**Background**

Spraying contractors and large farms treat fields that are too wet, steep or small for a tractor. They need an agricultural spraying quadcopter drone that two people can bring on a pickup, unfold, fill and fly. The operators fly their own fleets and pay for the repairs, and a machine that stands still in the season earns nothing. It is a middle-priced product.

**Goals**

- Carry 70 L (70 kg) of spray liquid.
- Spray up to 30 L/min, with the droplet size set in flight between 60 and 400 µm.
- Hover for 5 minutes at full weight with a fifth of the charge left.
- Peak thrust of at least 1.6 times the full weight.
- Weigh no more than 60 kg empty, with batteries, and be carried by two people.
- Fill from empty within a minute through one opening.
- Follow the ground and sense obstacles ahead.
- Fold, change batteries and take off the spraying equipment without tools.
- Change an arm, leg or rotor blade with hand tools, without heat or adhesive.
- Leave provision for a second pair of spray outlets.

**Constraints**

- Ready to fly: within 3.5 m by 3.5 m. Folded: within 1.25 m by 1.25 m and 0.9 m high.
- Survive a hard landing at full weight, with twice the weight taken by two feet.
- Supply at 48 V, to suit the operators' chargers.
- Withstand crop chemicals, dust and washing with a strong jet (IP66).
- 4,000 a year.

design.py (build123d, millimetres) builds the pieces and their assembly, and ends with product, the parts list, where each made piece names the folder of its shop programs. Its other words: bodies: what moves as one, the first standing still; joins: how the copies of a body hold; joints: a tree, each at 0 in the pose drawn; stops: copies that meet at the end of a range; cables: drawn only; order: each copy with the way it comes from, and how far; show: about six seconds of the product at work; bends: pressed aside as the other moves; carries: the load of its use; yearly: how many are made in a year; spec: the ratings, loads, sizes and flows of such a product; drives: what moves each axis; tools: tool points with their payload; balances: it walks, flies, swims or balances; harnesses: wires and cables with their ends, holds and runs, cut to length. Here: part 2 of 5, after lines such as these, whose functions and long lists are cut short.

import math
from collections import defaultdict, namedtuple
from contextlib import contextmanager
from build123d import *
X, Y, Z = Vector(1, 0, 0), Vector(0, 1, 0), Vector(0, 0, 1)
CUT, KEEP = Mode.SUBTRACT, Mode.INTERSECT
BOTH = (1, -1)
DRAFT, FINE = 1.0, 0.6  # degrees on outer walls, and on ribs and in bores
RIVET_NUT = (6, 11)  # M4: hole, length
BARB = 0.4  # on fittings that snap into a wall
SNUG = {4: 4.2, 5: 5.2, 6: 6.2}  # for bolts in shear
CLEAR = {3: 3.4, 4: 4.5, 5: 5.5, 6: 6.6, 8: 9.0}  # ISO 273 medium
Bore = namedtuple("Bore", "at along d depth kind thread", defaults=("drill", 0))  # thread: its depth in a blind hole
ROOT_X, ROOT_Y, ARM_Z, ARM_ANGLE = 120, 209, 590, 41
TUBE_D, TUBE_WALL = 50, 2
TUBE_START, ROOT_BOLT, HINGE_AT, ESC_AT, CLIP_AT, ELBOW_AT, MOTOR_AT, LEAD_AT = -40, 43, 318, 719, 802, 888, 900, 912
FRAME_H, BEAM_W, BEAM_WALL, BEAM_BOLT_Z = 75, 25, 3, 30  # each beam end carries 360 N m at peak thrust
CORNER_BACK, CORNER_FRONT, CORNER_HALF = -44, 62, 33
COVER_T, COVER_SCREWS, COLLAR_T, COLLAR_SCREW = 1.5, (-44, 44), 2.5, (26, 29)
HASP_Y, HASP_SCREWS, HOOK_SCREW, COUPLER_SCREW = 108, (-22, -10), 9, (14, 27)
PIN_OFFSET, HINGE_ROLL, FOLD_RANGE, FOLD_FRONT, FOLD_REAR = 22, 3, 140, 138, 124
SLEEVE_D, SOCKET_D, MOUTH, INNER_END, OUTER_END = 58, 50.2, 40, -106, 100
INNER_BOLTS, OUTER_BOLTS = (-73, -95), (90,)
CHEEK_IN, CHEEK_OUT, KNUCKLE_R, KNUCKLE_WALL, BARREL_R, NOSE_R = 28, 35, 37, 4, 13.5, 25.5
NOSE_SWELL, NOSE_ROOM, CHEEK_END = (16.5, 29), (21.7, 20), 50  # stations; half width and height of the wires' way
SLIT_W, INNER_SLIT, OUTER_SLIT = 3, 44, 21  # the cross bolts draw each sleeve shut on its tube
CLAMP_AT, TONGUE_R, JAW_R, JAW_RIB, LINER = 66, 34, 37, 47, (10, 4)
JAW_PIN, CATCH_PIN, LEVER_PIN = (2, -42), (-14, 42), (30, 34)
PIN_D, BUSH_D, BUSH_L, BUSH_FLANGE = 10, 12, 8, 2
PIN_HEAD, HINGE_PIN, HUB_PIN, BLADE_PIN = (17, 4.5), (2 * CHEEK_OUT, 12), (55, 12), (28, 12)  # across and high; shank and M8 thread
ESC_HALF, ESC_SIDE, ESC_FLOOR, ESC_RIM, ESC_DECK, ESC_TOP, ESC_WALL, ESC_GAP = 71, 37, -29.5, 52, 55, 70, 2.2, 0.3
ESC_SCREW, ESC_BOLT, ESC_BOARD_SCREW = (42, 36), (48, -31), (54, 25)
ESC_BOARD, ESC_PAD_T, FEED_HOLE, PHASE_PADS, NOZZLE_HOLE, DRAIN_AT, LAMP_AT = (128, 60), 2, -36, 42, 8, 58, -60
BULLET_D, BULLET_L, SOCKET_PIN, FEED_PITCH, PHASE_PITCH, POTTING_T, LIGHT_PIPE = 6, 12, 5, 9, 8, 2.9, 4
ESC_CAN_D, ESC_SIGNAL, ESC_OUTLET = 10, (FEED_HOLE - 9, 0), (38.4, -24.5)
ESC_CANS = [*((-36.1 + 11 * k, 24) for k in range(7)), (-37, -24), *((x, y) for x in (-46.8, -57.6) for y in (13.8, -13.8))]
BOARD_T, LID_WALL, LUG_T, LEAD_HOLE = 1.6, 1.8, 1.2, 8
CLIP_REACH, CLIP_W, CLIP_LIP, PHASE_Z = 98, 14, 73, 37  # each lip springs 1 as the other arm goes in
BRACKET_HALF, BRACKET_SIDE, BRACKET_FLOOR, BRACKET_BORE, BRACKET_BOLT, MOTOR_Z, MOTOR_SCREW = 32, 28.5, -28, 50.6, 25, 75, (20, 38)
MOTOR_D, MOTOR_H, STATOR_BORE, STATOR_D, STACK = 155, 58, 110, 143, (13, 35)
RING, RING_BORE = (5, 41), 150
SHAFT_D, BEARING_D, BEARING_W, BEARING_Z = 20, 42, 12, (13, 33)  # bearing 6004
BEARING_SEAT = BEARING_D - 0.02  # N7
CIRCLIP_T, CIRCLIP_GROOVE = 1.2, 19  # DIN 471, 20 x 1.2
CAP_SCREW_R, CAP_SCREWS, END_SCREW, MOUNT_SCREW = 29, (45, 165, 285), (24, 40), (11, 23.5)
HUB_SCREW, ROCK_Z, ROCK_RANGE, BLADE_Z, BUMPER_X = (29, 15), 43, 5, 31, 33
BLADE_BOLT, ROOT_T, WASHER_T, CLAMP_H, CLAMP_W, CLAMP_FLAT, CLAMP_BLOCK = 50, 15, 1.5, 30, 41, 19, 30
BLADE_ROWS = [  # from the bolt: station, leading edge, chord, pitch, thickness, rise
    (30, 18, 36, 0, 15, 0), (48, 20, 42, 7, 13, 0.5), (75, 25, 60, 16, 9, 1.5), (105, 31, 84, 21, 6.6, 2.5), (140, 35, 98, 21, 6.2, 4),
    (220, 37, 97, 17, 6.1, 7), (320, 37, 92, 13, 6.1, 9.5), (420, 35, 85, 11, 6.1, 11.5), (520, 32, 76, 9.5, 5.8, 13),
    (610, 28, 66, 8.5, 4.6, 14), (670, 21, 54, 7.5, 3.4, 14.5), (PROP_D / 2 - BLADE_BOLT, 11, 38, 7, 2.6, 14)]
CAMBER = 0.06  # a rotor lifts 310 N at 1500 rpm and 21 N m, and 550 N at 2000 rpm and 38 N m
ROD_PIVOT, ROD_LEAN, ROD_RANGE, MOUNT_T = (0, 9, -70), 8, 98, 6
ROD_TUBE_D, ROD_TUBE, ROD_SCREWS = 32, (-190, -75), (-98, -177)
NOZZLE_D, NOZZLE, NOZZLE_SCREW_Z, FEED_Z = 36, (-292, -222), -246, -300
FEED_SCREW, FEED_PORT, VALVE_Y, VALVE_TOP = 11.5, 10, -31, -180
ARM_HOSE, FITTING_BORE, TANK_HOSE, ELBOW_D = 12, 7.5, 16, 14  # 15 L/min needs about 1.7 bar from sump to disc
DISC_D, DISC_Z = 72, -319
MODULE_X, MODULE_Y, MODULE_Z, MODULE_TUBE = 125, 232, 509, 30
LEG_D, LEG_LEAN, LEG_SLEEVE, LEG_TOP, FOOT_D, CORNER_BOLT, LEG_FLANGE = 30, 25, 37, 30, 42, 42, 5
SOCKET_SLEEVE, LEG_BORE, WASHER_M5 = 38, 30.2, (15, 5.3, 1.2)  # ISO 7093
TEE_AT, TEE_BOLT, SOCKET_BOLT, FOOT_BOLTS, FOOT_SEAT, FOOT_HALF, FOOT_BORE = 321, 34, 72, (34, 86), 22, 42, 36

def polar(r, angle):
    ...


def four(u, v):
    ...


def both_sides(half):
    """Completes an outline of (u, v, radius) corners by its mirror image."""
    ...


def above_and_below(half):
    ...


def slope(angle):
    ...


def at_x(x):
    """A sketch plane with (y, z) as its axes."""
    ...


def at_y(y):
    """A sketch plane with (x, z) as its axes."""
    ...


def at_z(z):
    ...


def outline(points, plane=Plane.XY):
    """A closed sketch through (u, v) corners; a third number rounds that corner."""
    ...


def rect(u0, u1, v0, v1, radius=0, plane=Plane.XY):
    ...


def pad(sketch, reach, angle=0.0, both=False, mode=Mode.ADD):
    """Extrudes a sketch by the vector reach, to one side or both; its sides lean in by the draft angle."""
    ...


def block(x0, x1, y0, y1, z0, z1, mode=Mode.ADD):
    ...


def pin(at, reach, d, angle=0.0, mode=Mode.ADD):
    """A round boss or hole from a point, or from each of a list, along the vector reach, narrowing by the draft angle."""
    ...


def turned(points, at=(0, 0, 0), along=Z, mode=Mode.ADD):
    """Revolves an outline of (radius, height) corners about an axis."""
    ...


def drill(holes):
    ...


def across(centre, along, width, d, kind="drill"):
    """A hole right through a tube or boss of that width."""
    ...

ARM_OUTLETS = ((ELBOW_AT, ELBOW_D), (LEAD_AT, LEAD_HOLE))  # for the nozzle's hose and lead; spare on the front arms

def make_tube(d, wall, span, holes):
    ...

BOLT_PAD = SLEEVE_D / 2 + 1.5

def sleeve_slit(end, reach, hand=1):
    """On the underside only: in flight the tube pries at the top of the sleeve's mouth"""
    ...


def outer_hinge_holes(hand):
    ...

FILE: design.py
BARREL_BACK, RIB_BACK = PIN_OFFSET + BARREL_R, 44
CHEEK_PLAN = [(CHEEK_END, -11), (24, -11), (-BARREL_R, 14, BARREL_R), (-BARREL_R, BARREL_BACK, BARREL_R), (6.4, BARREL_BACK, BARREL_R), (15.5, 24.7, 16), (CHEEK_END, 12)]
NOSE_PLAN = [(-BARREL_R, 14), (MOUTH - 4, -19, 8), (MOUTH - 3.5, -40), (OUTER_END, -40), (OUTER_END, 40), (-BARREL_R, 40)]
CLAMP_BASE = [(-6, 20), (2, 37, 10), (18, 41.5, 20), (37, 41, 6.5), (37, 27.5, 1), (41, 27, 1), (RIB_BACK, 16, 20), (RIB_BACK, -30, 26), (8, -48.5, 20), (-5, -49, 6), (-6, -20)]


def hinge_window():
    """It narrows from the tube's bore to the cheeks' inner faces."""
    with BuildPart() as part:
        pin((MOUTH + 1, 0, 0), -X * 20, 2 * NOSE_R - 6.4, 12)
    return part.part


def nose_room():
    """The nose is hollow toward the knuckle's back, between the bushes' bosses"""
    (wide, high), boss = NOSE_ROOM, CHEEK_IN - BUSH_FLANGE - BUSH_L
    with BuildPart() as part:
        pad(outline([(-40, -high - 1.2), (wide, -high, 15), (wide, high, 15), (-40, high + 1.2)], at_x(0)), X * MOUTH)
        pad(outline([(9, -40), (MOUTH - 3.2, -40), (MOUTH - 5.5, 30), (11, 30)], at_z(-30)), Z * 60, mode=KEEP)
        fillet([e for e in part.faces().sort_by(Axis.X)[-1].edges() if e.center().Y > -39], 5)
        with BuildPart():
            pad(rect(-30, 30, -boss, boss, 2, at_y(PIN_OFFSET + 12)), -Y * 70, -FINE)
            pad(outline([(-20, -40), (-20, 25), (-10.3, 25), (-6.5, BARREL_BACK - 3, 8), (5, BARREL_BACK - 3, 10.5), (20, 14.6), (22, -40)], at_z(-30)), Z * 60, mode=KEEP)
    return part.part


def make_outer_hinge(raw=False):
    """A slit sleeve for the outer arm, a round nose and a bushed barrel that shut the knuckle's fold side, and a double half ring for the clamp's jaw and lever."""
    cheek, r = CHEEK_IN - BUSH_FLANGE + 0.1, SLEEVE_D / 2
    with BuildPart() as part:
        pad(rect(-24, CHEEK_END, -cheek, cheek, 0, Plane.XZ), Y * 40, FINE, True)
        pad(outline(CHEEK_PLAN, at_z(-40)), Z * 80, mode=KEEP)
        with BuildPart():  # the sleeve runs into nose and cheeks without a step, flattened where it passes between the ears
            turned([(0, 4), (NOSE_R, 4), (NOSE_R, NOSE_SWELL[0], 6), (r, NOSE_SWELL[1], 10), (r, OUTER_END, 1.5), (0, OUTER_END)], along=X)
            pad(outline(NOSE_PLAN, at_z(-40)), Z * 80, mode=KEEP)
            with BuildPart(mode=KEEP):
                pad(outline(above_and_below([(0, cheek, 0), (MOUTH - 1, cheek, 10), (MOUTH + 17, 34, 0), (OUTER_END + 5, 34, 0)]), Plane.XZ), Y * 40, FINE, True)
        add(nose_room(), mode=CUT)
        with BuildPart():
            for x in (CLAMP_AT - 10, CLAMP_AT + 5):
                pad(rect(x, x + 5, -60, 60, 0, Plane.XZ), Y * 50, FINE, True)
            pad(outline(CLAMP_BASE, at_x(40)), X * 50, mode=KEEP)
        for x in OUTER_BOLTS:
            for s in BOTH:
                pin((x, s * 22, 0), Y * s * (BOLT_PAD - 22), 13, 5)
        if raw:
            pin((OUTER_END, 0, 0), -X * (OUTER_END - MOUTH - 0.4), SOCKET_D - 0.5, FINE, CUT)
        else:
            turned([(0, OUTER_END), (SOCKET_D / 2 + 0.6, OUTER_END), (SOCKET_D / 2, OUTER_END - 0.6), (SOCKET_D / 2, MOUTH), (0, MOUTH)], along=X, mode=CUT)
            drill(outer_hinge_holes(1))
        add([hinge_window(), sleeve_slit(OUTER_END, -OUTER_SLIT)], mode=CUT)
    return part.part


def make_mirrored_outer_hinge(raw=False):
    with BuildPart() as part:
        mirror(make_outer_hinge(raw), Plane.XY)
    return part.part


CLAMP_JAW_HOLES = [across((0, *JAW_PIN), X, 9.4, 6.1), across((0, *CATCH_PIN), X, 9.4, 5.98, "ream")]


def make_clamp_jaw(raw=False):
    """The clamp's swinging half: a ribbed band round the tongue, with a heel that stops it when open."""
    heel = Vector(JAW_PIN) + Vector(polar(16, -58))
    with BuildPart() as part:
        for outer, half, first, last in ((JAW_R + 3.5, 9.5, 112, 250), (JAW_RIB, 4.5, 110, 266)):
            with BuildSketch(Plane.YZ, mode=Mode.PRIVATE) as band:
                Circle(outer)
                Circle(JAW_R if half > 5 else JAW_R + 0.5, mode=CUT)
                Polygon((0, 0), polar(200, first), polar(200, 180), polar(200, last), align=None, mode=KEEP)
            pad(band.sketch, X * half, FINE, True)
        for s in BOTH:
            for p in (JAW_PIN, CATCH_PIN):
                pin((0, *p), X * 4.7 * s, 13, 2)
        with BuildSketch(Plane.YZ, mode=Mode.PRIVATE) as stop:
            SlotCenterPoint((Vector(JAW_PIN) + heel) / 2, heel, 5.4)
        pad(stop.sketch, X * 3, 2, True)
        if raw:
            for s in BOTH:
                for p in (JAW_PIN, CATCH_PIN):
                    pin((0, *p), X * 5 * s, 4.6, -3, CUT)
        else:
            drill(CLAMP_JAW_HOLES)
    return part.part


def make_jaw_liner():
    """The shut jaw squeezes it by 0.9, three times the castings' scatter, and so presses the hinge halves together with 1.5 kN"""
    wide, thick = LINER
    with BuildPart() as part:
        revolve(rect(-wide / 2, wide / 2, JAW_R - thick, JAW_R).rotate(Axis.X, 118), Axis.X, 124)
    return part.part


CLAMP_LEVER_HOLES = [across((0, *LEVER_PIN), X, 28, 6.1)]
LEVER_BACK = [(34, 47, 8), (12, 55, 40), (-18, 55, 30), (-40, 45, 30), (-56, 30, 20), (-77, 23, 1.5)]
LEVER_EDGE = [(-77.5, 18, 1.5), (-52, 21, 20), (-32, 31, 20), (-17.8, 36, 1.5), (-16.6, 45, 2.9), (-10.4, 45, 2.9), (-8, 37, 2), (12, 36, 20), (27, 25, 7), (36.5, 30, 5)]


def make_clamp_lever(raw=False):
    """A channel whose two hooks cam the jaw's catch pin toward the pivot; shut, the pull runs 2 mm past the pivot and keeps it so."""
    with BuildPart() as part:
        pad(outline(LEVER_BACK + LEVER_EDGE, at_x(-20)), X * 40)
        pad(rect(-14, 14, -90, 50, 0, at_z(15)), Z * 45, FINE, mode=KEEP)
        with BuildPart(mode=CUT):
            pad(outline([(45, 10), (45, 40), (11.5, 52, 37), (-17.5, 52, 27), (-38.3, 42.5, 27), (-54.4, 27.4, 23), (-73, 21.2), (-74, 10)], at_x(-20)), X * 40)
            pad(rect(-10.6, 10.6, -90, 50, 0, at_z(10)), Z * 50, FINE, mode=KEEP)
        for y in (2, -28, -42):
            pin((0, y, 28), Z * 32, 9, 2, CUT)
        if not raw:
            drill(CLAMP_LEVER_HOLES)
    return part.part


def make_shoulder_pin(shank, thread):
    """The head bears at z = 0."""
    head, high = PIN_HEAD[0] / 2, PIN_HEAD[1]
    r = PIN_D / 2 - 0.03
    with BuildPart() as part:
        turned([(0, high), (head - 1, high), (head, high - 1), (head, 0), (r, 0), (r, 0.3 - shank), (4, -shank), (4, 0.6 - shank - thread), (3.4, -shank - thread), (0, -shank - thread)])
        with BuildSketch(at_z(high)):
            RegularPolygon(2.5, 6, major_radius=False)
        extrude(amount=-3, mode=CUT)
    return part.part


def make_hinge_pin():
    return make_shoulder_pin(*HINGE_PIN)


def make_hub_pin():
    return make_shoulder_pin(*HUB_PIN)


def make_blade_pin():
    return make_shoulder_pin(*BLADE_PIN)


def make_bush():
    with BuildPart() as part:
        turned([(PIN_D / 2, BUSH_FLANGE), (8, BUSH_FLANGE), (8, 0), (BUSH_D / 2, 0), (BUSH_D / 2, 0.4 - BUSH_L), (BUSH_D / 2 - 0.3, -BUSH_L), (PIN_D / 2, -BUSH_L)])
    return part.part


GUIDE_T, GUIDE_WIRES, GUIDE_HOSE = 6, (10, 14.5), (-10, ARM_HOSE + 3)  # height above the axis, bore
HOSE_ASIDE = 8  # away from the hinge pin, so that the hose folds on a wider bend


def make_cable_guide():
    """A rubber plug in each tube at the fold: it grips the wires, and lets the hose slide"""
    with BuildPart() as part:
        with BuildSketch():
            Circle(TUBE_D / 2 - TUBE_WALL + 0.15)
            for x, (y, d) in ((0, GUIDE_WIRES), (-HOSE_ASIDE, GUIDE_HOSE)):
                with Locations((x, y)):
                    Circle(d / 2, mode=CUT)
        extrude(amount=GUIDE_T)
    return part.part


def make_grommet():
    with BuildPart() as part:
        turned([(10.5, 2, 0.8), (15, 2, 0.8), (15, 0), (12.55, 0), (12.55, -7), (10.5, -7, 0.8)])
    return part.part


def make_lead_grommet():
    with BuildPart() as part:
        turned([(2.25, 2), (6, 2, 1), (6, 0), (LEAD_HOLE / 2 + 0.05, 0), (LEAD_HOLE / 2 + 0.05, -7), (2.25, -7)])
    return part.part


def esc_body(inset):
    side, low, end = ESC_SIDE - inset, ESC_FLOOR + inset, ESC_HALF - inset
    with BuildPart() as part:
        pad(outline(both_sides([(end, low, 6 - inset), (end, ESC_RIM + inset, 0)]), at_y(ESC_GAP)), Y * 40, FINE)
        pad(outline([(0, -44 + 1.4 * inset), (side, -8 + 0.4 * inset, 22 - inset), (side, 60), (0, 60)], at_x(-80)), X * 160, mode=KEEP)
    return part.part


def esc_room():
    """The hollow, with the arm's seat, the notches for the motor's wires, and two drains."""
    with BuildPart() as part:
        add(esc_body(ESC_WALL))
        pin((-80, 0, 0), X * 160, TUBE_D)
        pad(outline([(0, PHASE_Z - 9), (13, PHASE_Z - 8, 3), (13, PHASE_Z + 8, 3), (0, PHASE_Z + 9)], at_x(-80)), X * 160)
        pin([(s * DRAIN_AT, 0, -35) for s in BOTH], Z * 9, LEAD_HOLE + 0.2)
    return part.part


def make_esc_shell():
    """Half of the controller's seat. Two of them pinch the arm, 0.6 apart."""
    with BuildPart() as part:
        add(esc_body(0))
        add(esc_room(), mode=CUT)
        pad([rect(-58, 58, z, z + 1.6, 0.5, at_y(ESC_SIDE)) for z in (6, 14, 22)], Y * 1.2, 5)
        for s in BOTH:
            pin((s * ESC_BOLT[0], ESC_GAP, ESC_BOLT[1]), Y * 4, 11, 2)
            pin((s * ESC_BOLT[0], ESC_GAP + 4, ESC_BOLT[1]), Y * 30, 11.5, -1, CUT)
            pin((s * ESC_BOLT[0], 0, ESC_BOLT[1]), Y * 5, CLEAR[4], -1, CUT)
            pin((s * ESC_SCREW[0], 33, ESC_SCREW[1]), Y * 5, CLEAR[4], -1, CUT)
    return part.part


ESC_LID_HOLES = [*(Bore((x, y, ESC_SCREW[1]), (0, -math.copysign(1, y), 0), 4, 4.2, "tap") for x, y in four(ESC_SCREW[0], 34.7)),
                 *(Bore((x, y, ESC_DECK - ESC_PAD_T), Z, 3, 8, "tap", 6) for x, y in four(*ESC_BOARD_SCREW))]


def make_esc_lid(raw=False):
    """The controller's finned case. The board hangs under its deck, on a thermal pad, and is potted within its skirt."""
    fins, fin_pitch = 11, 6.25
    with BuildPart() as part:
        pad(rect(-ESC_HALF, ESC_HALF, -ESC_SIDE, ESC_SIDE, 4, at_z(ESC_RIM)), Z * 5, 3)
        pad(rect(-68.2, 68.2, -34.5, 34.5, 3, at_z(ESC_RIM)), -Z * 5, 3)
        pad(rect(-66, 66, -32.3, 32.3, 2, at_z(ESC_RIM - 5)), Z * 8, 3, mode=CUT)
        pad([rect(x - 6, x + 6, y - 2.1, y + 2.1, 1, at_z(ESC_DECK + 0.5)) for x, y in four(ESC_SCREW[0], 32.7)], -Z * 25, FINE)
        with GridLocations(0, fin_pitch, 1, fins):
            pad(rect(-49, 69, -1, 1, 0, at_z(ESC_RIM + 5)), Z * (ESC_TOP - ESC_RIM - 5.5), 1.5)
        pad(rect(-50, -47.6, -35.6, 35.6, 0.8, at_z(ESC_RIM + 5)), Z * (ESC_TOP - ESC_RIM - 5), DRAFT)
        for reach in (-Z * ESC_PAD_T, Z * 8):
            pin([(x, y, ESC_DECK) for x, y in four(*ESC_BOARD_SCREW)], reach, 6.5, 3)
        pin((LAMP_AT, 0, ESC_DECK), Z * 3, LIGHT_PIPE + 0.2, -3, CUT)
        if not raw:
            drill(ESC_LID_HOLES)
    return part.part


def lamp_notches():
    """They clear the bosses for the board's screws."""
    with BuildPart() as part:
        pad([rect(-54, -49, s * ESC_BOARD_SCREW[1] - 3.6, s * ESC_BOARD_SCREW[1] + 3.6, 0, at_z(ESC_RIM + 5)) for s in BOTH], Z * 6.4, 3)
    return part.part


def make_arm_lamp():
    with BuildPart() as part:
        for inset, mode in ((0, Mode.ADD), (1.5, CUT)):
            with BuildPart(mode=mode) as shape:
                pad(rect(inset - 70.4, -50.3 - inset, inset - 36, 36 - inset, 4 - inset, at_z(ESC_RIM + 5)), Z * (ESC_TOP - ESC_RIM - 5 - inset), 2)
                fillet(shape.edges().group_by(Axis.Z)[-1], 3 - inset)
        add(lamp_notches(), mode=CUT)
        pin((LAMP_AT, 0, ESC_DECK + 0.4), Z * (ESC_TOP - ESC_DECK - 1.4), LIGHT_PIPE, -FINE)  # light pipe, down to the LED
    return part.part


def make_board(size, holes, radius=2, d=3.2, pegs=(), peg_d=0):
    with BuildPart() as part:
        with BuildSketch():
            RectangleRounded(*size, radius)
            with Locations(*holes):
                Circle(d / 2, mode=CUT)
            for peg in pegs:
                with Locations(peg):
                    Circle(peg_d / 2, mode=CUT)
        extrude(amount=BOARD_T)
    return part.part


def make_esc_board():
    pins = [*((FEED_HOLE, s * FEED_PITCH / 2) for s in BOTH), *((PHASE_PADS, k * PHASE_PITCH) for k in (-1, 0, 1))]
    return make_board(ESC_BOARD, four(*ESC_BOARD_SCREW), pegs=pins, peg_d=SOCKET_PIN)


THERMAL_PAD, THERMAL_PAD_AT, THERMAL_PAD_T = (92, 56), 2, 2.5


def make_thermal_pad():
    """Drawn free; the board squeezes it by a fifth. It also insulates the power sockets' pins from the case."""
    with BuildPart() as part:
        with BuildSketch():
            RectangleRounded(*THERMAL_PAD, 2)
        extrude(amount=THERMAL_PAD_T)
    return part.part


ESC_FACE = ESC_DECK - ESC_PAD_T - BOARD_T  # the side of the board that carries the parts


def make_feed_socket():
    """Hangs from the board over the arm's hole, with its two mouths downward"""
    with BuildPart() as part:
        pad(rect(-4.5, 4.5, -FEED_PITCH, FEED_PITCH, 4), -Z * BULLET_L)
        pin([(0, s * FEED_PITCH / 2, -BULLET_L) for s in BOTH], Z * (BULLET_L - 1), BULLET_D, mode=CUT)
    return part.part


def make_phase_socket():
    """Hangs from the board, with its three mouths toward the motor"""
    with BuildPart() as part:
        pad(rect(-BULLET_L / 2, BULLET_L / 2, -PHASE_PITCH - 4.5, PHASE_PITCH + 4.5, 1), Z * (PHASE_Z - ESC_FACE - 4.5))
        pin([(BULLET_L / 2, k * PHASE_PITCH, PHASE_Z - ESC_FACE) for k in (-1, 0, 1)], -X * (BULLET_L - 1), BULLET_D, mode=CUT)
    return part.part


def make_potting():
    """Poured into the upturned case until only the sockets and the capacitors' cans stand out"""
    with BuildPart() as part:
        pad(rect(-66, 66, -32.3, 32.3, 2, at_z(ESC_DECK)), Z * (ESC_FACE - POTTING_T - ESC_DECK))
        add(make_esc_lid(raw=True), mode=CUT)
        pad(rect(-ESC_BOARD[0] / 2, ESC_BOARD[0] / 2, -ESC_BOARD[1] / 2, ESC_BOARD[1] / 2, 2, at_z(ESC_FACE)), Z * BOARD_T, mode=CUT)
        pad(rect(0.5 - ESC_BOARD[0] / 2, ESC_BOARD[0] / 2 - 0.5, 0.5 - ESC_BOARD[1] / 2, ESC_BOARD[1] / 2 - 0.5, 2, at_z(ESC_FACE)), -Z * 2.5, mode=CUT)  # one room for all the low parts
        pin([(x, y, ESC_FACE) for x, y in four(*ESC_BOARD_SCREW)], -Z * BUTTON[3][1], BUTTON[3][0], mode=CUT)
        top, tails = ESC_FACE - POTTING_T, ESC_FACE + BOARD_T + 1.2
        pin([(x, -y, top) for x, y in ESC_CANS], Z * (tails - top), ESC_CAN_D, mode=CUT)
        pin([(FEED_HOLE, s * FEED_PITCH / 2, top) for s in BOTH], Z * POTTING_T, BULLET_D + 1, mode=CUT)
        pin((LAMP_AT, 0, ESC_FACE), Z * (ESC_DECK - ESC_FACE), LIGHT_PIPE, mode=CUT)
        for (x, y), (left, right, below, above) in ((ESC_SIGNAL, (2.5, 1.8, 4.2, 4.2)), (ESC_OUTLET, (2.5, 10, 2.4, 3.4))):
            block(x - left, x + right, -y - below, -y + above, top, tails, CUT)
        add([Pos(THERMAL_PAD_AT, 0, ESC_DECK - ESC_PAD_T) * make_thermal_pad(), Pos(FEED_HOLE, 0, ESC_FACE) * make_feed_socket(), Pos(PHASE_PADS, 0, ESC_FACE) * make_phase_socket()], mode=CUT)
    return part.part


CLIP_BOLT, CLIP_LUG = (0, 0, -34), 5.2
CLIP_HOLES = [across(CLIP_BOLT, Y, 2 * CLIP_LUG, SNUG[4])]


CLIP_TOP, CLIP_JAW, CLIP_RIM = PHASE_Z + 12.5, TUBE_D / 2 + 5, 3.2
CLIP_WEB = [(-17.5, 12), (-16.5, CLIP_TOP, 7), (26, CLIP_TOP, 10), (CLIP_REACH - 24, CLIP_JAW + 0.5, 40), (CLIP_REACH + 12, CLIP_JAW), (CLIP_REACH + 12, -CLIP_JAW), (CLIP_REACH - 24, -CLIP_JAW - 0.5), (0, -27.5)]


def make_stowage_clip(raw=False):
    """A slit collar on the outer arm, with a window for the phase wires. Its deep web slopes down to a jaw that takes the other folded arm."""
    r = TUBE_D / 2
    lips = [Vector(CLIP_REACH, 0) + Vector(polar(r + 4.8, s * CLIP_LIP)) for s in BOTH]
    with BuildPart() as part:
        with BuildSketch(Plane.YZ, mode=Mode.PRIVATE) as shape:
            Circle(r + 3.5)
            add([outline(CLIP_WEB[::-1]), rect(-CLIP_LUG, CLIP_LUG, -40, -20)])
            with Locations((CLIP_REACH, 0)):
                Circle(r + 0.8, mode=CUT)
                Polygon((0, 0), polar(120, -CLIP_LIP), polar(120, CLIP_LIP), align=None, mode=CUT)
            with Locations(*lips):
                Circle(4.5)
            Circle(r, mode=CUT)
        pad(shape.sketch, X * CLIP_W / 2, FINE, True)
        with BuildSketch(Plane.YZ, mode=Mode.PRIVATE) as pocket:
            add(shrunk(outline(CLIP_WEB[::-1]), CLIP_RIM))
            add(outline([(0, -50), (CLIP_REACH, -50), (CLIP_REACH, 50), (16.5, 50), (16.5, 0), (0, 0)]), mode=KEEP)
            Circle(r + 3.5, mode=CUT)
            with Locations((CLIP_REACH, 0)):
                Circle(r + 4.2, mode=CUT)
        for s in BOTH:
            pad(Pos(1.6 * s, 0, 0) * pocket.sketch, X * 7 * s, -DRAFT, mode=CUT)
        with BuildSketch(Plane.YZ, mode=Mode.PRIVATE) as window:
            add(rect(-13.5, 13.5, 18, PHASE_Z + 9.5, 4))
            Circle(r + 3.2, mode=CUT)
            with Locations(*lips):
                Circle(1.8)
        pad(window.sketch, X * 8, -DRAFT, True, CUT)
        pad(rect(-1, 1, -45, -20, 0, Plane.YZ), X * 8, -DRAFT, True, CUT)
        if not raw:
            drill(CLIP_HOLES)
    return part.part


# ---------------------------------------------------------------- motors and rotors

BRACKET_HOLES = [*(across((s * BRACKET_BOLT, 0, 0), Y, 2 * BRACKET_SIDE, SNUG[5]) for s in BOTH),
                 *(Bore((x, y, MOTOR_Z), -Z, CLEAR[6], 5) for x, y in four(*MOTOR_SCREW)),
                 *(Bore((x, s * BRACKET_SIDE, z), -Y * s, 4, 11, "tap", 9.2) for s in BOTH for x, z in four(*MOUNT_SCREW)),
                 *(Bore((END_SCREW[0], s * BRACKET_SIDE, END_SCREW[1]), -Y * s, 3, 3, "tap") for s in BOTH),
                 *(Bore((x - MOTOR_AT, 0, BRACKET_FLOOR), Z, d, 6) for x, d in ARM_OUTLETS)]


def motor_bracket_section():
    half = [(BRACKET_SIDE, BRACKET_FLOOR, 1.5), (BRACKET_SIDE, MOTOR_Z - 5, 3), (46, MOTOR_Z - 5, 1.5), (46, MOTOR_Z, 1)]
    with BuildSketch() as section:
        add(outline(both_sides(half)))
        add(rect(3 - BRACKET_SIDE, BRACKET_SIDE - 3, 27.7, MOTOR_Z - 3.5, 3), mode=CUT)
        Circle(BRACKET_BORE / 2, mode=CUT)
        add(rect(-1.5, 1.5, 0, 30), mode=CUT)  # the slit lets the cross bolts draw the sides onto the arm
    return section.sketch


def make_motor_bracket():
    with BuildPart() as part:
        extrude(at_x(-BRACKET_HALF) * motor_bracket_section(), 2 * BRACKET_HALF, X)
        drill(BRACKET_HOLES)
    return part.part


COVER_SIDE, COVER_END = BRACKET_SIDE + 2.05, 89
MOTOR_COVER_HOLES = [Bore((END_SCREW[0], s * COVER_SIDE, END_SCREW[1]), -Y * s, CLEAR[3], 3) for s in BOTH]


def make_motor_cover(raw=False):
    """The bumper that shuts the arm's end."""
    with BuildPart() as part:
        for inset, mode in ((0, Mode.ADD), (2, CUT)):
            with BuildPart(mode=mode) as shape:
                loft([rect(inset - half, half - inset, low + inset, high - inset, 6 - inset, at_x(x))
                      for x, half, low, high in ((BRACKET_HALF, COVER_SIDE, -38, 52), (66, 29.5, -37, 50.5), (COVER_END - inset, 21, -34, 44))], ruled=True)
                fillet(shape.edges().group_by(Axis.X)[-1], 4.5 - inset)
        for s in BOTH:
            pad(rect(s * (COVER_SIDE - 1) - 1, s * (COVER_SIDE - 1) + 1, END_SCREW[1] - 5.5, END_SCREW[1] + 5.5, 0, at_x(BRACKET_HALF)), -X * 14, FINE)
        pad([rect(y - 1, y + 1, -26, 36, 0.8, at_x(COVER_END)) for y in (-12, 12)], X * 1.5, 5)
        if not raw:
            drill(MOTOR_COVER_HOLES)
    return part.part


MOTOR_BASE_HOLES = [*(Bore((x, y, 0), Z, 6, 12, "tap") for x, y in four(*MOTOR_SCREW)), *(Bore((*polar(CAP_SCREW_R, a), 7), Z, 3, 6, "tap") for a in CAP_SCREWS)]
BASE_SHOULDER, LEAD_R, LEAD_PITCH, LEAD_SLOT = 37, 64.5, 7.3, (26, 11)


def make_motor_base(raw=False):
    """A foot with the stator's seat and the bearing tower. Air comes in through its floor and leaves by the vents under the winding."""
    vents, stock = 24, 0.4 * raw
    seat, bore = STATOR_BORE / 2 - 0.02, BEARING_SEAT / 2
    low, high = BEARING_Z[0] + BEARING_W, BEARING_Z[1]
    with BuildPart() as part:
        turned([(33.2, 0), (74, 0), (74.5, 2.4), (seat + 1.9, 2.4), (seat + 1.5, STACK[0] + stock), (seat + 2 * stock, STACK[0] + stock), (seat + stock, STACK[1] - 0.5), (seat + stock - 0.5, STACK[1]),
                (52.8, STACK[1]), (52.1, 2.6, 1), (36, 2.6, 1), (35.6, 9.6, 2), (25.2, 9.6, 1), (24.4, high + BEARING_W),
                (bore - stock + 0.5, high + BEARING_W), (bore - stock, high + BEARING_W - 0.5), (bore - 1.6 * stock, high + stock), (BASE_SHOULDER / 2 + 0.3, high + stock), (BASE_SHOULDER / 2, low - stock),
                (bore - 1.8 * stock, low - stock), (bore - stock, 7.5), (bore - stock + 0.5, 7), (32.8, 7)])
        for x, y in four(*MOTOR_SCREW):
            pin((x, y, 2), Z * 10, 12.5, 2)
        for a in CAP_SCREWS:
            pin((*polar(CAP_SCREW_R, a), 9), Z * 4, 6, 3)
        with PolarLocations(0, 4):
            pad(rect(23.5, 53.4, -1.4, 1.4, 0, at_z(9)), Z * 19, DRAFT)
            pad(rect(34.5, 53.5, -1.55, 1.55, 0, at_z(2)), Z * 7, DRAFT)
        with PolarLocations(0, vents - 3, -150, 300, endpoint=True):
            pad(outline([(58, -6.1, 2), (71, -7.8, 2), (71, 7.8, 2), (58, 6.1, 2)]), Z * 3, -3, mode=CUT)
        pad([outline([(a * x, b * y, 2) for x, y in ((38.5, 3.5), (50.5, 3.5), (47, 18), (39, 31.5), (30.5, 24.5), (36.5, 14))]) for a, b in four(1, 1)], Z * 3, -3, mode=CUT)
        with BuildSketch(mode=Mode.PRIVATE) as slot:
            with Locations((-LEAD_R, 0)):
                SlotOverall(*LEAD_SLOT, rotation=90)
        pad(slot.sketch, Z * 3, -1, mode=CUT)
        if raw:
            for x, y in four(*MOTOR_SCREW):
                pin((x, y, 12), -Z * 12, 4.6, 1.5, CUT)
        else:
            drill(MOTOR_BASE_HOLES)
    return part.part


def make_phase_grommet():
    """Lines the slot in the motor's foot"""
    long, wide = LEAD_SLOT
    with BuildPart() as part:
        for grow, z, high, mode in ((3, -1.5, 1.5, Mode.ADD), (0.2, 0, 4, Mode.ADD), (-3.4, -1.5, 5.5, CUT)):
            with BuildSketch(at_z(z)):
                SlotOverall(long + grow, wide + grow, rotation=90)
            extrude(amount=high, mode=mode)
    return part.part


def make_stator():
    """36 wound teeth on a laminated ring."""
    with BuildPart() as part:
        with BuildSketch(at_z(STACK[0])):
            Circle(STATOR_D / 2)
            Circle(STATOR_BORE / 2, mode=CUT)
        extrude(amount=STACK[1] - STACK[0])
        with BuildSketch(at_z(STACK[0] - 6)):
            with PolarLocations(64, 36):
                Rectangle(10, 8.6)
        extrude(amount=STACK[1] - STACK[0] + 12)
    return part.part


def make_magnet_ring():
    """A steel ring with 42 magnets."""
    with BuildPart() as part:
        turned([(RING_BORE / 2, RING[0]), (MOTOR_D / 2, RING[0]), (MOTOR_D / 2, RING[1]), (RING_BORE / 2, RING[1])])
        with BuildSketch(at_z(STACK[0])):
            with PolarLocations(STATOR_D / 2 + 2.3, 42):
                Rectangle(3.2, 9)
        extrude(amount=STACK[1] - STACK[0])
    return part.part


MOTOR_BELL_HOLES = [Bore((x, y, MOTOR_H), -Z, 6, 11, "tap") for x, y in four(*HUB_SCREW)]
BELL_SPIGOT, BELL_NOSE = RING[1] - 4, BEARING_Z[1] + BEARING_W


def make_motor_bell(raw=False):
    """Its ribs are a fan: at 1500 rpm their 45 Pa drive about 5 L/s down through the winding."""
    stock = 0.4 * raw
    rim, spigot, bore = MOTOR_D / 2, RING_BORE / 2 - 0.02, SHAFT_D / 2 - 0.015
    with BuildPart() as part:
        turned([(bore - 1.6 * stock, MOTOR_H), (rim - 3, MOTOR_H), (rim - 0.4, MOTOR_H - 2), (rim, RING[1] - stock), (spigot + 1.4 * stock, RING[1] - stock), (spigot + stock, BELL_SPIGOT + 0.4), (spigot + stock - 0.4, BELL_SPIGOT),
                (73.2, BELL_SPIGOT), (72.8, MOTOR_H - 2.2, 1.5), (14.6, MOTOR_H - 2.8, 1.5), (13, BELL_NOSE - stock), (bore - stock, BELL_NOSE - stock)])
        for x, y in four(*HUB_SCREW):
            pin((x, y, MOTOR_H - 2), -Z * 9, 12.5, 2)
        with PolarLocations(0, 6):
            pad(rect(12, 73.5, -1.2, 1.2, 0, at_z(MOTOR_H - 2)), -Z * 8, DRAFT)
        with PolarLocations(0, 6, 30):
            pad(rect(44, 73.5, -1.2, 1.2, 0, at_z(MOTOR_H - 2)), -Z * 8, DRAFT)
        with PolarLocations(65, 12, 15):
            pin((0, 0, MOTOR_H), -Z * 3, 5, -3, CUT)
        if raw:
            for x, y in four(*HUB_SCREW):
                pin((x, y, MOTOR_H - 11), Z * 11, 4.6, 1.5, CUT)
        else:
            drill(MOTOR_BELL_HOLES)
    return part.part


SHAFT_END, SHAFT_HEAD, SHAFT_BORE = 8.5, (26, 3), (12, 46)


def make_motor_shaft():
    """Its bore is blind, so that no water runs down to the bearings."""
    r, groove, bore, roof = SHAFT_D / 2, BEARING_Z[0], SHAFT_BORE[0] / 2, SHAFT_END + SHAFT_BORE[1]
    with BuildPart() as part:
        turned([(bore, SHAFT_END), (r - 0.6, SHAFT_END), (r, SHAFT_END + 0.6), (r, groove - 1.3), (CIRCLIP_GROOVE / 2, groove - 1.3), (CIRCLIP_GROOVE / 2, groove), (r, groove),
                (r, MOTOR_H), (SHAFT_HEAD[0] / 2, MOTOR_H), (SHAFT_HEAD[0] / 2, MOTOR_H + SHAFT_HEAD[1]), (0, MOTOR_H + SHAFT_HEAD[1]), (0, roof), (bore, roof - bore * slope(20))])
    return part.part


def make_bearing_cover():
    with BuildPart() as part:
        with BuildSketch():
            Circle(32.5)
            with PolarLocations(CAP_SCREW_R, 3, CAP_SCREWS[0]):
                Circle(CLEAR[3] / 2, mode=CUT)
        extrude(amount=1)
    return part.part


EAR_IN, EAR_OUT = CLAMP_FLAT + BUSH_FLANGE + 0.1, 27.3
HUB_BRACKET_HOLES = [across((0, 0, ROCK_Z), Y, 2 * EAR_OUT + 0.4, PIN_D, "ream")]


def make_hub_bracket(raw=False):
    lean = (ROCK_Z - 5) * slope(FINE)
    with BuildPart() as part:
        for s in BOTH:
            pad(rect(-30, 30, *sorted((s * (EAR_IN - lean), s * (EAR_OUT + lean))), 0, at_z(5)), Z * 55, FINE)
        pad(outline([(-20, 0), (20, 0), (17, ROCK_Z + 3, 10), (0, ROCK_Z + 15, 12), (-17, ROCK_Z + 3, 10)], at_y(-40)), Y * 80, mode=KEEP)
        pad(outline([(-41, -19, 6), (-21, -29.5, 6), (21, -29.5, 6), (41, -19, 6), (41, 19, 6), (21, 29.5, 6), (-21, 29.5, 6), (-41, 19, 6)]), Z * 5, 3)
        pin((0, 0, 0), Z * 5, SHAFT_HEAD[0] + 0.2, -2, CUT)
        for x, y in four(*HUB_SCREW):
            pin((x, y, 0), Z * 5, 6.4, -2, CUT)
        if not raw:
            drill(HUB_BRACKET_HOLES)
    return part.part


BLADE_CLAMP_HOLES = [across((0, 0, ROCK_Z), Y, 2 * CLAMP_FLAT, BUSH_D, "ream"), *(across((s * BLADE_BOLT, 0, BLADE_Z), -Z, CLAMP_H, PIN_D, "ream") for s in BOTH)]
CLAMP_SLOT, CLAMP_END, CLAMP_FLAT_Z = ROOT_T + 2 * WASHER_T, BLADE_BOLT + 17, ROCK_Z - 9

def make_blade_clamp(raw=False):
    """Forged solid, then forked at each end for a blade."""
    with BuildPart() as part:
        plan = [(-CLAMP_END, -17, 16), (-22, -CLAMP_W / 2), (22, -CLAMP_W / 2), (CLAMP_END, -17, 16), (CLAMP_END, 17, 16), (22, CLAMP_W / 2), (-22, CLAMP_W / 2), (-CLAMP_END, 17, 16)]
        pad(outline(plan, at_z(BLADE_Z)), Z * 28, 3, True)
        low, top = BLADE_Z - CLAMP_H / 2, BLADE_Z + CLAMP_H / 2
        pad(outline([(-80, low), (80, low), (80, top), (22, top, 12), (0, ROCK_Z + 14, 14), (-22, top, 12), (-80, top)], at_y(-30)), Y * 60, mode=KEEP)
        with BuildPart(mode=CUT) as pocket:
            pad(rect(-25, 25, -14, 14, 8, at_z(low)), Z * 17, 6)
            fillet(pocket.edges().group_by(Axis.Z)[-1], 4)
        if not raw:
            for s in BOTH:
                block(s * CLAMP_BLOCK, s * 80, -30, 30, BLADE_Z - CLAMP_SLOT / 2, BLADE_Z + CLAMP_SLOT / 2, CUT)
                block(-80, 80, s * CLAMP_FLAT, s * 30, CLAMP_FLAT_Z, 70, CUT)
            drill(BLADE_CLAMP_HOLES)
    return part.part


BLADE_STEPS = [0, 0.06, 0.14, 0.26, 0.43, 0.61, 0.8, 0.92, 1]
EYE_R, EYE_RIB, EYE_RIBS, ROOT_WEB, ROOT_END, ROOT_BLEND = 10, 2.5, (150, 210), 2.4, 32, 20
ROOT_GROOVE_W, ROOT_GROOVE_Y, ROOT_GROOVE = 3.8, 4.1, (5, 30.2)
NECK_GROOVE_W, NECK_GROOVES = 4.8, [*((y, ROOT_END, 160) for y in (12, 4, -4, -12)), (20, 51, 160), (-20, 44, 160)]  # across, from, to
BLADE_SKIN, GROOVE_RUN_OUT = 2.3, 1.8  # the skin over the neck's grooves thickens outward by this angle


def blade_curves(row, hand):
    """Points of a section's back, face and mean line, from the leading to the trailing edge."""
    x, lead, chord, pitch, thick, rise = row
    neck = max(0, (BLADE_ROWS[3][0] - x) / (BLADE_ROWS[3][0] - BLADE_ROWS[0][0]))
    curves = []
    for side in (1, -1, 0):
        points = []
        for u in (0, 0.03, 0.1, 0.22, 0.4, 0.6, 0.8, 0.93, 1):
            foil = 2.6 * math.sqrt(u) * (1 - u)
            half = 0.5 + (thick - 1) / 2 * (foil * (1 - neck) + 0.98 * neck * math.sqrt(4 * u * (1 - u)))
            p = Vector(0, lead - u * chord, 4 * CAMBER * (1 - neck) * chord * u * (1 - u) + side * half).rotate(Axis.X, pitch)
            edge = Vector(0, lead - u * chord, 0).rotate(Axis.X, pitch)
            points.append(Vector(x, hand * (edge.Y if u in (0, 1) else p.Y), p.Z + rise))
        curves.append(points)
    return curves


def groove(y, start, end, wide, z):
    with BuildSketch(at_z(z)) as sketch:
        with Locations(((start + end) / 2, y)):
            SlotOverall(end - start, wide)
    return sketch.sketch


def make_blade(hand):
    """About its bolt."""
    sections = []
    for row in BLADE_ROWS:
        back, face, _ = blade_curves(row, hand)
        sections.append(Face(Wire([Edge.make_spline(back, parameters=BLADE_STEPS), Edge.make_line(back[-1], face[-1]), Edge.make_spline(face, parameters=BLADE_STEPS), Edge.make_line(face[0], back[0])])))
    with BuildPart() as part:
        loft(sections)
        skin = Pos(0, 0, -BLADE_SKIN) * Rot(0, GROOVE_RUN_OUT, 0) * part.part
        with BuildPart():  # the root tapers into the neck
            pad(outline(above_and_below([(-17, 17, 14), (ROOT_END, 19, 2), (ROOT_END + ROOT_BLEND, 8, 0)])), Z * ROOT_T / 2, 2, True)
            pad(outline(above_and_below([(-20, ROOT_T / 2, 0), (BLADE_ROWS[0][0], ROOT_T / 2, 0), (ROOT_END + ROOT_BLEND, 2, 0)]), at_y(-25)), Y * 50, mode=KEEP)
        with BuildPart(mode=CUT):  # the neck is cored from below by grooves that lie along the span and run out in the face
            pad([groove(hand * y, *span, NECK_GROOVE_W, -20) for y, *span in NECK_GROOVES], Z * 35, FINE)
            add(skin, mode=KEEP)
        for s in BOTH:
            pin((0, 0, 0), Z * 8 * s, PIN_D + 0.15, -FINE, CUT)
            with BuildSketch(at_z(s * ROOT_WEB / 2), mode=Mode.PRIVATE) as loop:  # it leaves an unbroken strap from the neck round the pin
                r, end = EYE_R + ROOT_GROOVE_W / 2, ROOT_GROOVE[1] - ROOT_GROOVE_W / 2
                with BuildLine(mode=Mode.PRIVATE) as path:
                    Line((end, r), (0, r))
                    CenterArc((0, 0), r, 90, 180)
                    Line((0, -r), (end, -r))
                SlotArc(path.wire(), ROOT_GROOVE_W)
                for angle in EYE_RIBS:  # they pass a share of the pull to the rim
                    Rectangle(2 * r, EYE_RIB, angle, (Align.MIN, Align.CENTER), CUT)
                fillet(loop.vertices().filter_by_position(Axis.X, -2 * r, -1), 1)
            pad([loop.sketch, *(groove(side * ROOT_GROOVE_Y, *ROOT_GROOVE, ROOT_GROOVE_W, s * ROOT_WEB / 2) for side in BOTH)], Z * 7 * s, -DRAFT, mode=CUT)
    return part.part


def make_blade_ccw():
    return make_blade(1)


def make_blade_cw():
    return make_blade(-1)


# ---------------------------------------------------------------- spray rods

ROD_FACE = BRACKET_SIDE - ROD_PIVOT[1]
INSERT_D, INSERT_L, STOP_R, STOP_D, STOP_L, MOUNT_BACK, MOUNT_DROP = 11, 10, 14, 6, 16, 10.5, 45
MOUNT_CRANK, KNOB_SEAT, FRICTION_RING = 13, 16.5, (17.4, 19.8)
ROD_STOP = polar(STOP_R, 90 + ROD_LEAN - ROD_RANGE / 2)  # a pin in the mount runs in a curved slot of the rod
REAR_ROD_MOUNT_HOLES = [Bore((s * ROD_STOP[0], 0, ROD_PIVOT[2] + ROD_STOP[1]), Y, STOP_D - 0.1, MOUNT_CRANK) for s in BOTH]
MOUNT_OUTLINE = both_sides([(18.5, 31, 4), (18.5, -12, 20), (24, -34, 20), (25.5, ROD_PIVOT[2] - 6, 60), (17, ROD_PIVOT[2] - MOUNT_DROP, 14)])


def mount_flanges():
    with BuildPart() as part:
        pad([rect(s * 15, s * 18.2, -50, 29, 0, at_y(MOUNT_T)) for s in BOTH], Y * 15, FINE)
        pad(outline([(MOUNT_T, 26), (20, -10, 10), (20, -38, 4), (MOUNT_T, -44)], at_x(-20)), X * 40, mode=KEEP)
    return part.part


def make_rod_mount():
    """Hangs from the side of a front motor's bracket (y = 0), with flanges beside its screws and ribs under the bracket."""
    pivot, shape = ROD_PIVOT[2], outline(MOUNT_OUTLINE)
    with BuildPart() as part:
        pad(at_y(0) * shape, Y * MOUNT_T, 2)
        pad(at_y(0) * shrunk(shape, 2.8), Y * 3, 2, mode=CUT)
        pad([rect(x - 1.2, x + 1.2, pivot - 42.3, 29, 0, at_y(3)) for x in (-MOUNT_SCREW[0], MOUNT_SCREW[0])], -Y * 3, 2)
        add(mount_flanges())
        with BuildPart():
            pad(at_y(0) * shape, -Y * MOUNT_BACK, DRAFT)
            pad(at_y(0) * shrunk(shape, 2.8), -Y * MOUNT_BACK, -DRAFT, mode=CUT)
            pad([rect(x - 1.05, x + 1.05, pivot - 42.3, 0, 0, at_y(0)) for x in (-MOUNT_SCREW[0], MOUNT_SCREW[0])], -Y * MOUNT_BACK, DRAFT)
            pad(rect(-30, 30, pivot - 50, BRACKET_FLOOR - 0.6, 0, at_y(0)), -Y * MOUNT_BACK, DRAFT, mode=KEEP)
        pin([(x, 3, z) for x, z in four(*MOUNT_SCREW)], -Y * 3, 10, 2)
        pin((0, 3, pivot), -Y * (INSERT_L - 3), INSERT_D + 7, 2)
        pin([(x, 0, z) for x, z in four(*MOUNT_SCREW)], Y * MOUNT_T, CLEAR[4], -1, CUT)
        pin((0, MOUNT_T, pivot), -Y * INSERT_L, INSERT_D - 0.08, mode=CUT)
    return part.part


def make_rear_rod_mount(raw=False):
    """Its tongue is cranked out under the bracket (y = 0). The knob, outside, draws the rod's head against the ring on its inside."""
    pivot, shape = ROD_PIVOT[2], outline(MOUNT_OUTLINE)
    stops = [h.at for h in REAR_ROD_MOUNT_HOLES]

    def side(t):
        return outline([(0, 35), (MOUNT_T - t, 35), (MOUNT_T - t, -31.5 - t / 2, 4), (MOUNT_CRANK - t, -40 - t / 2, 8 - t), (MOUNT_CRANK - t, pivot - 26, 30), (9 - t, pivot - 50), (0, pivot - 50)], at_x(-30))
    with BuildPart() as part:
        pad(at_y(0) * shape, Y * MOUNT_CRANK, 2)
        pad(side(0), X * 60, mode=KEEP)
        add(mount_flanges())
        pin((0, MOUNT_CRANK, pivot), Y * (KNOB_SEAT - MOUNT_CRANK), 16, 2)
        with BuildPart(mode=CUT):
            pad(at_y(0) * shrunk(shape, 2.8), Y * MOUNT_CRANK, 2)
            pad(side(3), X * 60, mode=KEEP)
            pad([rect(x - 1.1, x + 1.1, pivot - 50, 35, 0, at_y(0)) for x in (-MOUNT_SCREW[0], MOUNT_SCREW[0])], Y * MOUNT_CRANK, -FINE, mode=CUT)
            pin((0, 0, pivot), Y * MOUNT_CRANK, 2 * FRICTION_RING[1], -FINE, CUT)
            pin((0, 0, pivot), Y * (MOUNT_CRANK - 3), 2 * FRICTION_RING[0], FINE)
            for at, d in (([(0, 0, pivot)], 13), (stops, STOP_D + 4.4), ([(x, 0, z) for x, z in four(*MOUNT_SCREW)], 10)):
                pin(at, Y * MOUNT_CRANK, d, -FINE, CUT)
        pin([(x, 0, z) for x, z in four(*MOUNT_SCREW)], Y * MOUNT_T, CLEAR[4], -1, CUT)
        pin((0, 0, pivot), Y * KNOB_SEAT, 8.2, -FINE, CUT)
        pin(stops, Y * MOUNT_CRANK, STOP_D - 1, -FINE, CUT)
        if not raw:
            drill(REAR_ROD_MOUNT_HOLES)
    return part.part


SPRAY_ROD_HOLES = [across((0, 0, ROD_SCREWS[0]), X, 39, SNUG[4]), Bore((0, ROD_FACE, 0), -Y, INSERT_D - 0.1, INSERT_L)]
ROD_END, ROD_SHOULDER, ROD_HEAD_R, ROD_WALL = -110, -48, 29, 3
ROD_RIM = [(ROD_FACE - INSERT_L, ROD_HEAD_R + 1), (ROD_FACE - INSERT_L, -14, 30), (0, ROD_SHOULDER)]


def rod_head(t):
    """The head's outside, or with a wall t its hollow: a ball that tapers into the sleeve, flattened where it bears on the mount."""
    r = ROD_HEAD_R - t
    with BuildPart() as part:
        turned([(0, r), (r + 5, r, r - 1), (18.5 - t, -62, 60), (19 - t, ROD_END, 1), (0, ROD_END)])
        block(-40, 40, -40, ROD_FACE - t, ROD_END, 40, KEEP)
        if t:
            pad(outline([(-1, ROD_SHOULDER), (20, ROD_SHOULDER + 0.3), (20, 40), (-1, 40)], at_x(-40)), X * 80, mode=KEEP)
    return part.part


def rod_bore():
    """The seat for the tube, and the lead's hole above it."""
    with BuildPart() as part:
        r, roof = ROD_TUBE_D / 2, ROD_SHOULDER - ROD_WALL
        turned([(0, ROD_END), (r + 0.52, ROD_END), (r + 0.15, ROD_TUBE[1]), (r - 0.7, ROD_TUBE[1]), (r - 0.95, roof, 1), (LEAD_HOLE / 2 + 0.03, roof), (LEAD_HOLE / 2 - 0.02, ROD_SHOULDER + 1), (0, ROD_SHOULDER + 1)])
    return part.part


def make_spray_rod(raw=False):
    """A spoon-shaped head, cranked to one side of the sleeve for the tube. The lead drops through its hollow, and the hose lies along the sleeve."""
    with BuildPart() as part:
        add(rod_head(0))
        pad(outline([*ROD_RIM, (-8, ROD_SHOULDER - 0.1, 6), (-30, ROD_SHOULDER - 3), (-30, ROD_HEAD_R + 1)], at_x(-40)), X * 80, mode=CUT)
        add(rod_head(ROD_WALL), mode=CUT)
        pin((0, ROD_FACE, 0), -Y * INSERT_L, INSERT_D + 6, DRAFT)
        pin((0, ROD_FACE, 0), -Y * INSERT_L, INSERT_D - 0.8, DRAFT, CUT)
        with BuildSketch(at_y(ROD_FACE), mode=Mode.PRIVATE) as slot:
            SlotArc(Edge.make_circle(STOP_R, start_angle=90 - ROD_RANGE / 2, end_angle=90 + ROD_RANGE / 2), STOP_D + 0.1)
        pad(slot.sketch, -Y * ROD_WALL, -DRAFT, mode=CUT)
        add(rod_bore(), mode=CUT)
        if not raw:
            drill(SPRAY_ROD_HOLES)
    return part.part


def make_knob():
    """A wing knob with an M8 stud; it bears at z = 0."""
    with BuildPart() as part:
        turned([(0, -30), (3.4, -30), (4, -29.4), (4, 0), (22, 0), (22, -3), (24, -3), (24, 3, 2.5), (0, 4)])
        pad(outline([(-23, 2), (23, 2), (18, 16, 6), (-18, 16, 6)], Plane.XZ), Y * 4, both=True)
    return part.part


ROD_TUBE_HOLES = [across((z, 0, 0), Z, ROD_TUBE_D, SNUG[4]) for z in ROD_SCREWS]


def make_rod_tube():
    return make_tube(ROD_TUBE_D, 1.5, ROD_TUBE, ROD_TUBE_HOLES)


HOUSING, HOUSING_R = (-256, -166), 21.6
NOZZLE_SCREWS = [Vector(polar(1, a)) for a in (45, 135, 225, 315)]
NOZZLE_HOUSING_HOLES = [across((0, 0, ROD_SCREWS[1]), X, 39, SNUG[4]), *(Bore(out * 22 + Z * NOZZLE_SCREW_Z, -out, CLEAR[3], 4.5) for out in NOZZLE_SCREWS)]


def make_nozzle_housing(raw=False):
    tube, motor = ROD_TUBE_D / 2, NOZZLE_D / 2
    with BuildPart() as part:
        turned([(motor + 0.52, HOUSING[0]), (HOUSING_R + 0.15, HOUSING[0]), (HOUSING_R - 0.4, -219, 100), (18.8, -186, 100), (18.4, HOUSING[1], 1), (tube + 0.42, HOUSING[1]), (tube + 0.15, ROD_TUBE[0]),
                (tube - 1.3, ROD_TUBE[0]), (tube - 1.2, ROD_TUBE[0] - 2), (tube + 0.4, ROD_TUBE[0] - 5), (motor - 0.8, NOZZLE[1]), (motor + 0.15, NOZZLE[1])])
        if not raw:
            drill(NOZZLE_HOUSING_HOLES)
    return part.part


def make_nozzle_motor():
    with BuildPart() as part:
        turned([(3.05, NOZZLE[0]), (NOZZLE_D / 2, NOZZLE[0]), (NOZZLE_D / 2, NOZZLE[1]), (4, NOZZLE[1]), (4, NOZZLE[1] + 6), (0, NOZZLE[1] + 6), (0, NOZZLE[0] + 40), (3.05, NOZZLE[0] + 40)])
        drill([*(Bore(out * NOZZLE_D / 2 + Z * NOZZLE_SCREW_Z, -out, 3, 6) for out in NOZZLE_SCREWS), *(Bore((s * FEED_SCREW, 0, NOZZLE[0]), Z, 3, 7) for s in BOTH)])
    return part.part


NOZZLE_TIP = DISC_Z + 3


def make_nozzle_shaft():
    with BuildPart() as part:
        pin((0, 0, NOZZLE_TIP), Z * (NOZZLE[0] + 40 - NOZZLE_TIP), 6)
        block(2.5, 4, -4, 4, NOZZLE_TIP, NOZZLE_TIP + 14, CUT)
        pin((0, 0, NOZZLE_TIP), Z * 15, 3, mode=CUT)
    return part.part


FEED_CAP_HOLES = [Bore((0, -22, FEED_Z), Y, FEED_PORT, 14)]


def make_feed_cap(raw=False):
    """Leads the liquid from the valve onto the disc's hub."""
    top = NOZZLE[0]
    with BuildPart() as part:
        turned([(4, top), (20, top), (18.6, top - 19), (16.4, top - 19), (16.1, top - 2.5), (4.1, top - 2.5)])
        with BuildPart():
            pad(outline([(-7.8, top), (7.8, top), (7.4, FEED_Z - 7.4, 7), (-7.4, FEED_Z - 7.4, 7)], at_y(-24)), Y * 18)
            pad(rect(-10, 10, -22, -8, 0, at_z(top)), -Z * 16, 1, mode=KEEP)
        pin([(s * FEED_SCREW, 0, top) for s in BOTH], -Z * 2.5, CLEAR[3], -1, CUT)
        if raw:
            pin((0, -23, FEED_Z), Y * 15.5, FEED_PORT - 0.4, 1, CUT)
        else:
            drill(FEED_CAP_HOLES)
    return part.part


def make_spray_disc():
    vanes = 18
    with BuildPart() as part:
        turned([(1.6, DISC_Z), (DISC_D / 2, DISC_Z), (DISC_D / 2 - 0.3, DISC_Z + 2), (5.6, DISC_Z + 2, 2), (5, DISC_Z + 11), (1.6, DISC_Z + 11)])
        with PolarLocations(0, vanes):
            pad(rect(14, DISC_D / 2 - 1, -0.7, 0.7, 0, at_z(DISC_Z + 2)), Z * 3, 3)
        with BuildSketch(at_z(NOZZLE_TIP), mode=Mode.PRIVATE) as seat:
            Circle(3.01)
            add(rect(2.51, 4, -4, 4), mode=CUT)
        pad(seat.sketch, Z * 10, -FINE, mode=CUT)
    return part.part


def make_drip_valve():
    """A diaphragm check valve with a long stem and an elbow that snaps into the feed cap."""
    with BuildPart() as part:
        turned([(0, FEED_Z - 8), (7, FEED_Z - 8, 2), (7, -250), (8, -246), (8, -215), (6.5, -212), (10.5, -204), (10.5, -188), (ARM_HOSE / 2, -186), (ARM_HOSE / 2, VALVE_TOP), (0, VALVE_TOP)], (0, VALVE_Y, 0))
        r = FEED_PORT / 2
        turned([(0, VALVE_Y), (r + 0.04, VALVE_Y), (r + 0.04, -7.9), (r + BARB, -7.9), (r - 0.3, -6.2), (0, -6.2)], (0, 0, FEED_Z), Y)
        pin((0, VALVE_Y, -196), -Y * 15, 15)
        pin((0, VALVE_Y, VALVE_TOP), Z * (FEED_Z - 4.5 - VALVE_TOP), FITTING_BORE, mode=CUT)
        pin((0, VALVE_Y, FEED_Z), Y * 26, FEED_PORT - 2, mode=CUT)
    return part.part


ELBOW_RUN, ELBOW_DROP, COUPLER_RUN, COUPLER_X = 18, 27, 10, CORNER_BACK - 22


def make_hose_elbow():
    """Its stem snaps through the underside of arm and motor bracket."""
    with BuildPart() as part:
        r, under = ELBOW_D / 2, BRACKET_FLOOR - GUIDE_HOSE[0] - 0.1
        turned([(0, -ELBOW_DROP), (r - 0.7, -ELBOW_DROP), (r + BARB, under), (r + 0.04, under), (r + 0.04, -11.2), (r + 1.5, -11.2), (r + 1.5, -9.5), (r, -9.5), (r, 7), (0, 7)])
        pin((0, 0, 0), -X * ELBOW_RUN, ARM_HOSE)
        pin((0, 0, 5), -Z * (ELBOW_DROP + 5), FITTING_BORE, mode=CUT)
        pin((0, 0, 0), -X * ELBOW_RUN, FITTING_BORE, mode=CUT)
    return part.part


def make_hose_coupler():
    """The elbow coupling between module and platform, on the back of a rear corner."""
    z = GUIDE_HOSE[0]
    with BuildPart() as part:
        turned([(0, z + 10), (8, z + 10, 3), (8, -40), (11, -40), (11, -56), (8, -56), (8, -62), (0, -62)], (COUPLER_X, 0, 0))
        pin((COUPLER_X, 0, z), X * COUPLER_RUN, ARM_HOSE)
        block(COUPLER_X, CORNER_BACK, -3, 3, -32, -22)
        pad(rect(-20, 20, -33, -21, 4, at_x(CORNER_BACK)), -X * 3)
        pin([(CORNER_BACK, s * COUPLER_SCREW[0], -COUPLER_SCREW[1]) for s in BOTH], -X * 3, CLEAR[4], mode=CUT)
        pin((COUPLER_X, 0, z + 5), -Z * 60, FITTING_BORE, mode=CUT)
        pin((COUPLER_X, 0, z), X * COUPLER_RUN, FITTING_BORE, mode=CUT)
    return part.part


# ---------------------------------------------------------------- spray module: frame and legs

def module_tube_holes(half, hooks=()):
    return [*(across((s * (half - CORNER_BOLT), 0, 0), Z, MODULE_TUBE, CLEAR[5]) for s in BOTH), *(Bore((x + u, MODULE_TUBE / 2, 0), -Y, RIVET_NUT[0], 2) for x, u in hooks)]


MODULE_SIDE_HOLES, MODULE_END_HOLES = module_tube_holes(MODULE_Y, four(HASP_Y, HOOK_SCREW)), module_tube_holes(MODULE_X)


def make_module_tube(half, holes):
    w = MODULE_TUBE / 2
    with BuildPart() as part:
        pad(outline([(-half - w, w), (half + w, w), (half - w, -w), (w - half, -w)], at_z(-w)), Z * MODULE_TUBE)
        pad(rect(-w, w, -w, w, 2, at_x(-2 * half)), X * 4 * half, mode=KEEP)
        block(-half - w, half + w, 2 - w, w - 2, 2 - w, w - 2, CUT)
        drill(holes)
    return part.part


def make_module_side():
    return make_module_tube(MODULE_Y, MODULE_SIDE_HOLES)


def make_module_end():
    return make_module_tube(MODULE_X, MODULE_END_HOLES)


CORNER_BOLTS = [polar(CORNER_BOLT, a) for a in (135, 225)]  # with x along the frame's diagonal, outward


def corner_flange(nose):
    arm = lambda u, v, s, r: (*(Vector(polar(u, 135 * s)) + Vector(polar(v, 45 * s))),)[:2] + (r,)
    return outline([(nose, 0, nose * 0.62), arm(54, 14, 1, 6), arm(54, -14, 1, 6), (-24, 0, 6), arm(54, -14, -1, 6), arm(54, 14, -1, 6)])


def make_locating_post():
    """The platform rests on its shoulder, and is centred by its spigot."""
    seat = ARM_Z - FRAME_H / 2 - COVER_T - MODULE_Z - MODULE_TUBE / 2
    with BuildPart() as part:
        pad(corner_flange(22), Z * 3, 3)
        turned([(0, 3), (15, 3), (13, seat, 1.5), (7.8, seat), (6.5, seat + 8, 2), (0, seat + 8)])
        turned([(0, 0), (12.3, 0), (10.3, seat - 3), (5.2, seat - 3), (4, seat + 5.5), (0, seat + 5.5)], mode=CUT)
        pin([(x, y, 0) for x, y in CORNER_BOLTS], Z * 3, CLEAR[5], -1, CUT)
    return part.part


LEG_MOUTH = -SOCKET_BOLT - 16
LEG_TWIST = math.degrees(math.atan(math.cos(math.radians(LEG_LEAN))))  # between the leg's plane of lean and its bolts
FRAME_UNDERSIDE = Plane(Rot(0, LEG_LEAN, 0) * Pos(0, 0, -MODULE_TUBE / 2))
LEG_SOCKET_HOLES = [*(Bore(FRAME_UNDERSIDE.from_local_coords(p), -FRAME_UNDERSIDE.z_dir, CLEAR[5], LEG_FLANGE) for p in CORNER_BOLTS),
                    *(across((0, 0, -SOCKET_BOLT), Vector(polar(1, 90 + s * LEG_TWIST)), SOCKET_SLEEVE + 0.8, SNUG[4]) for s in BOTH)]
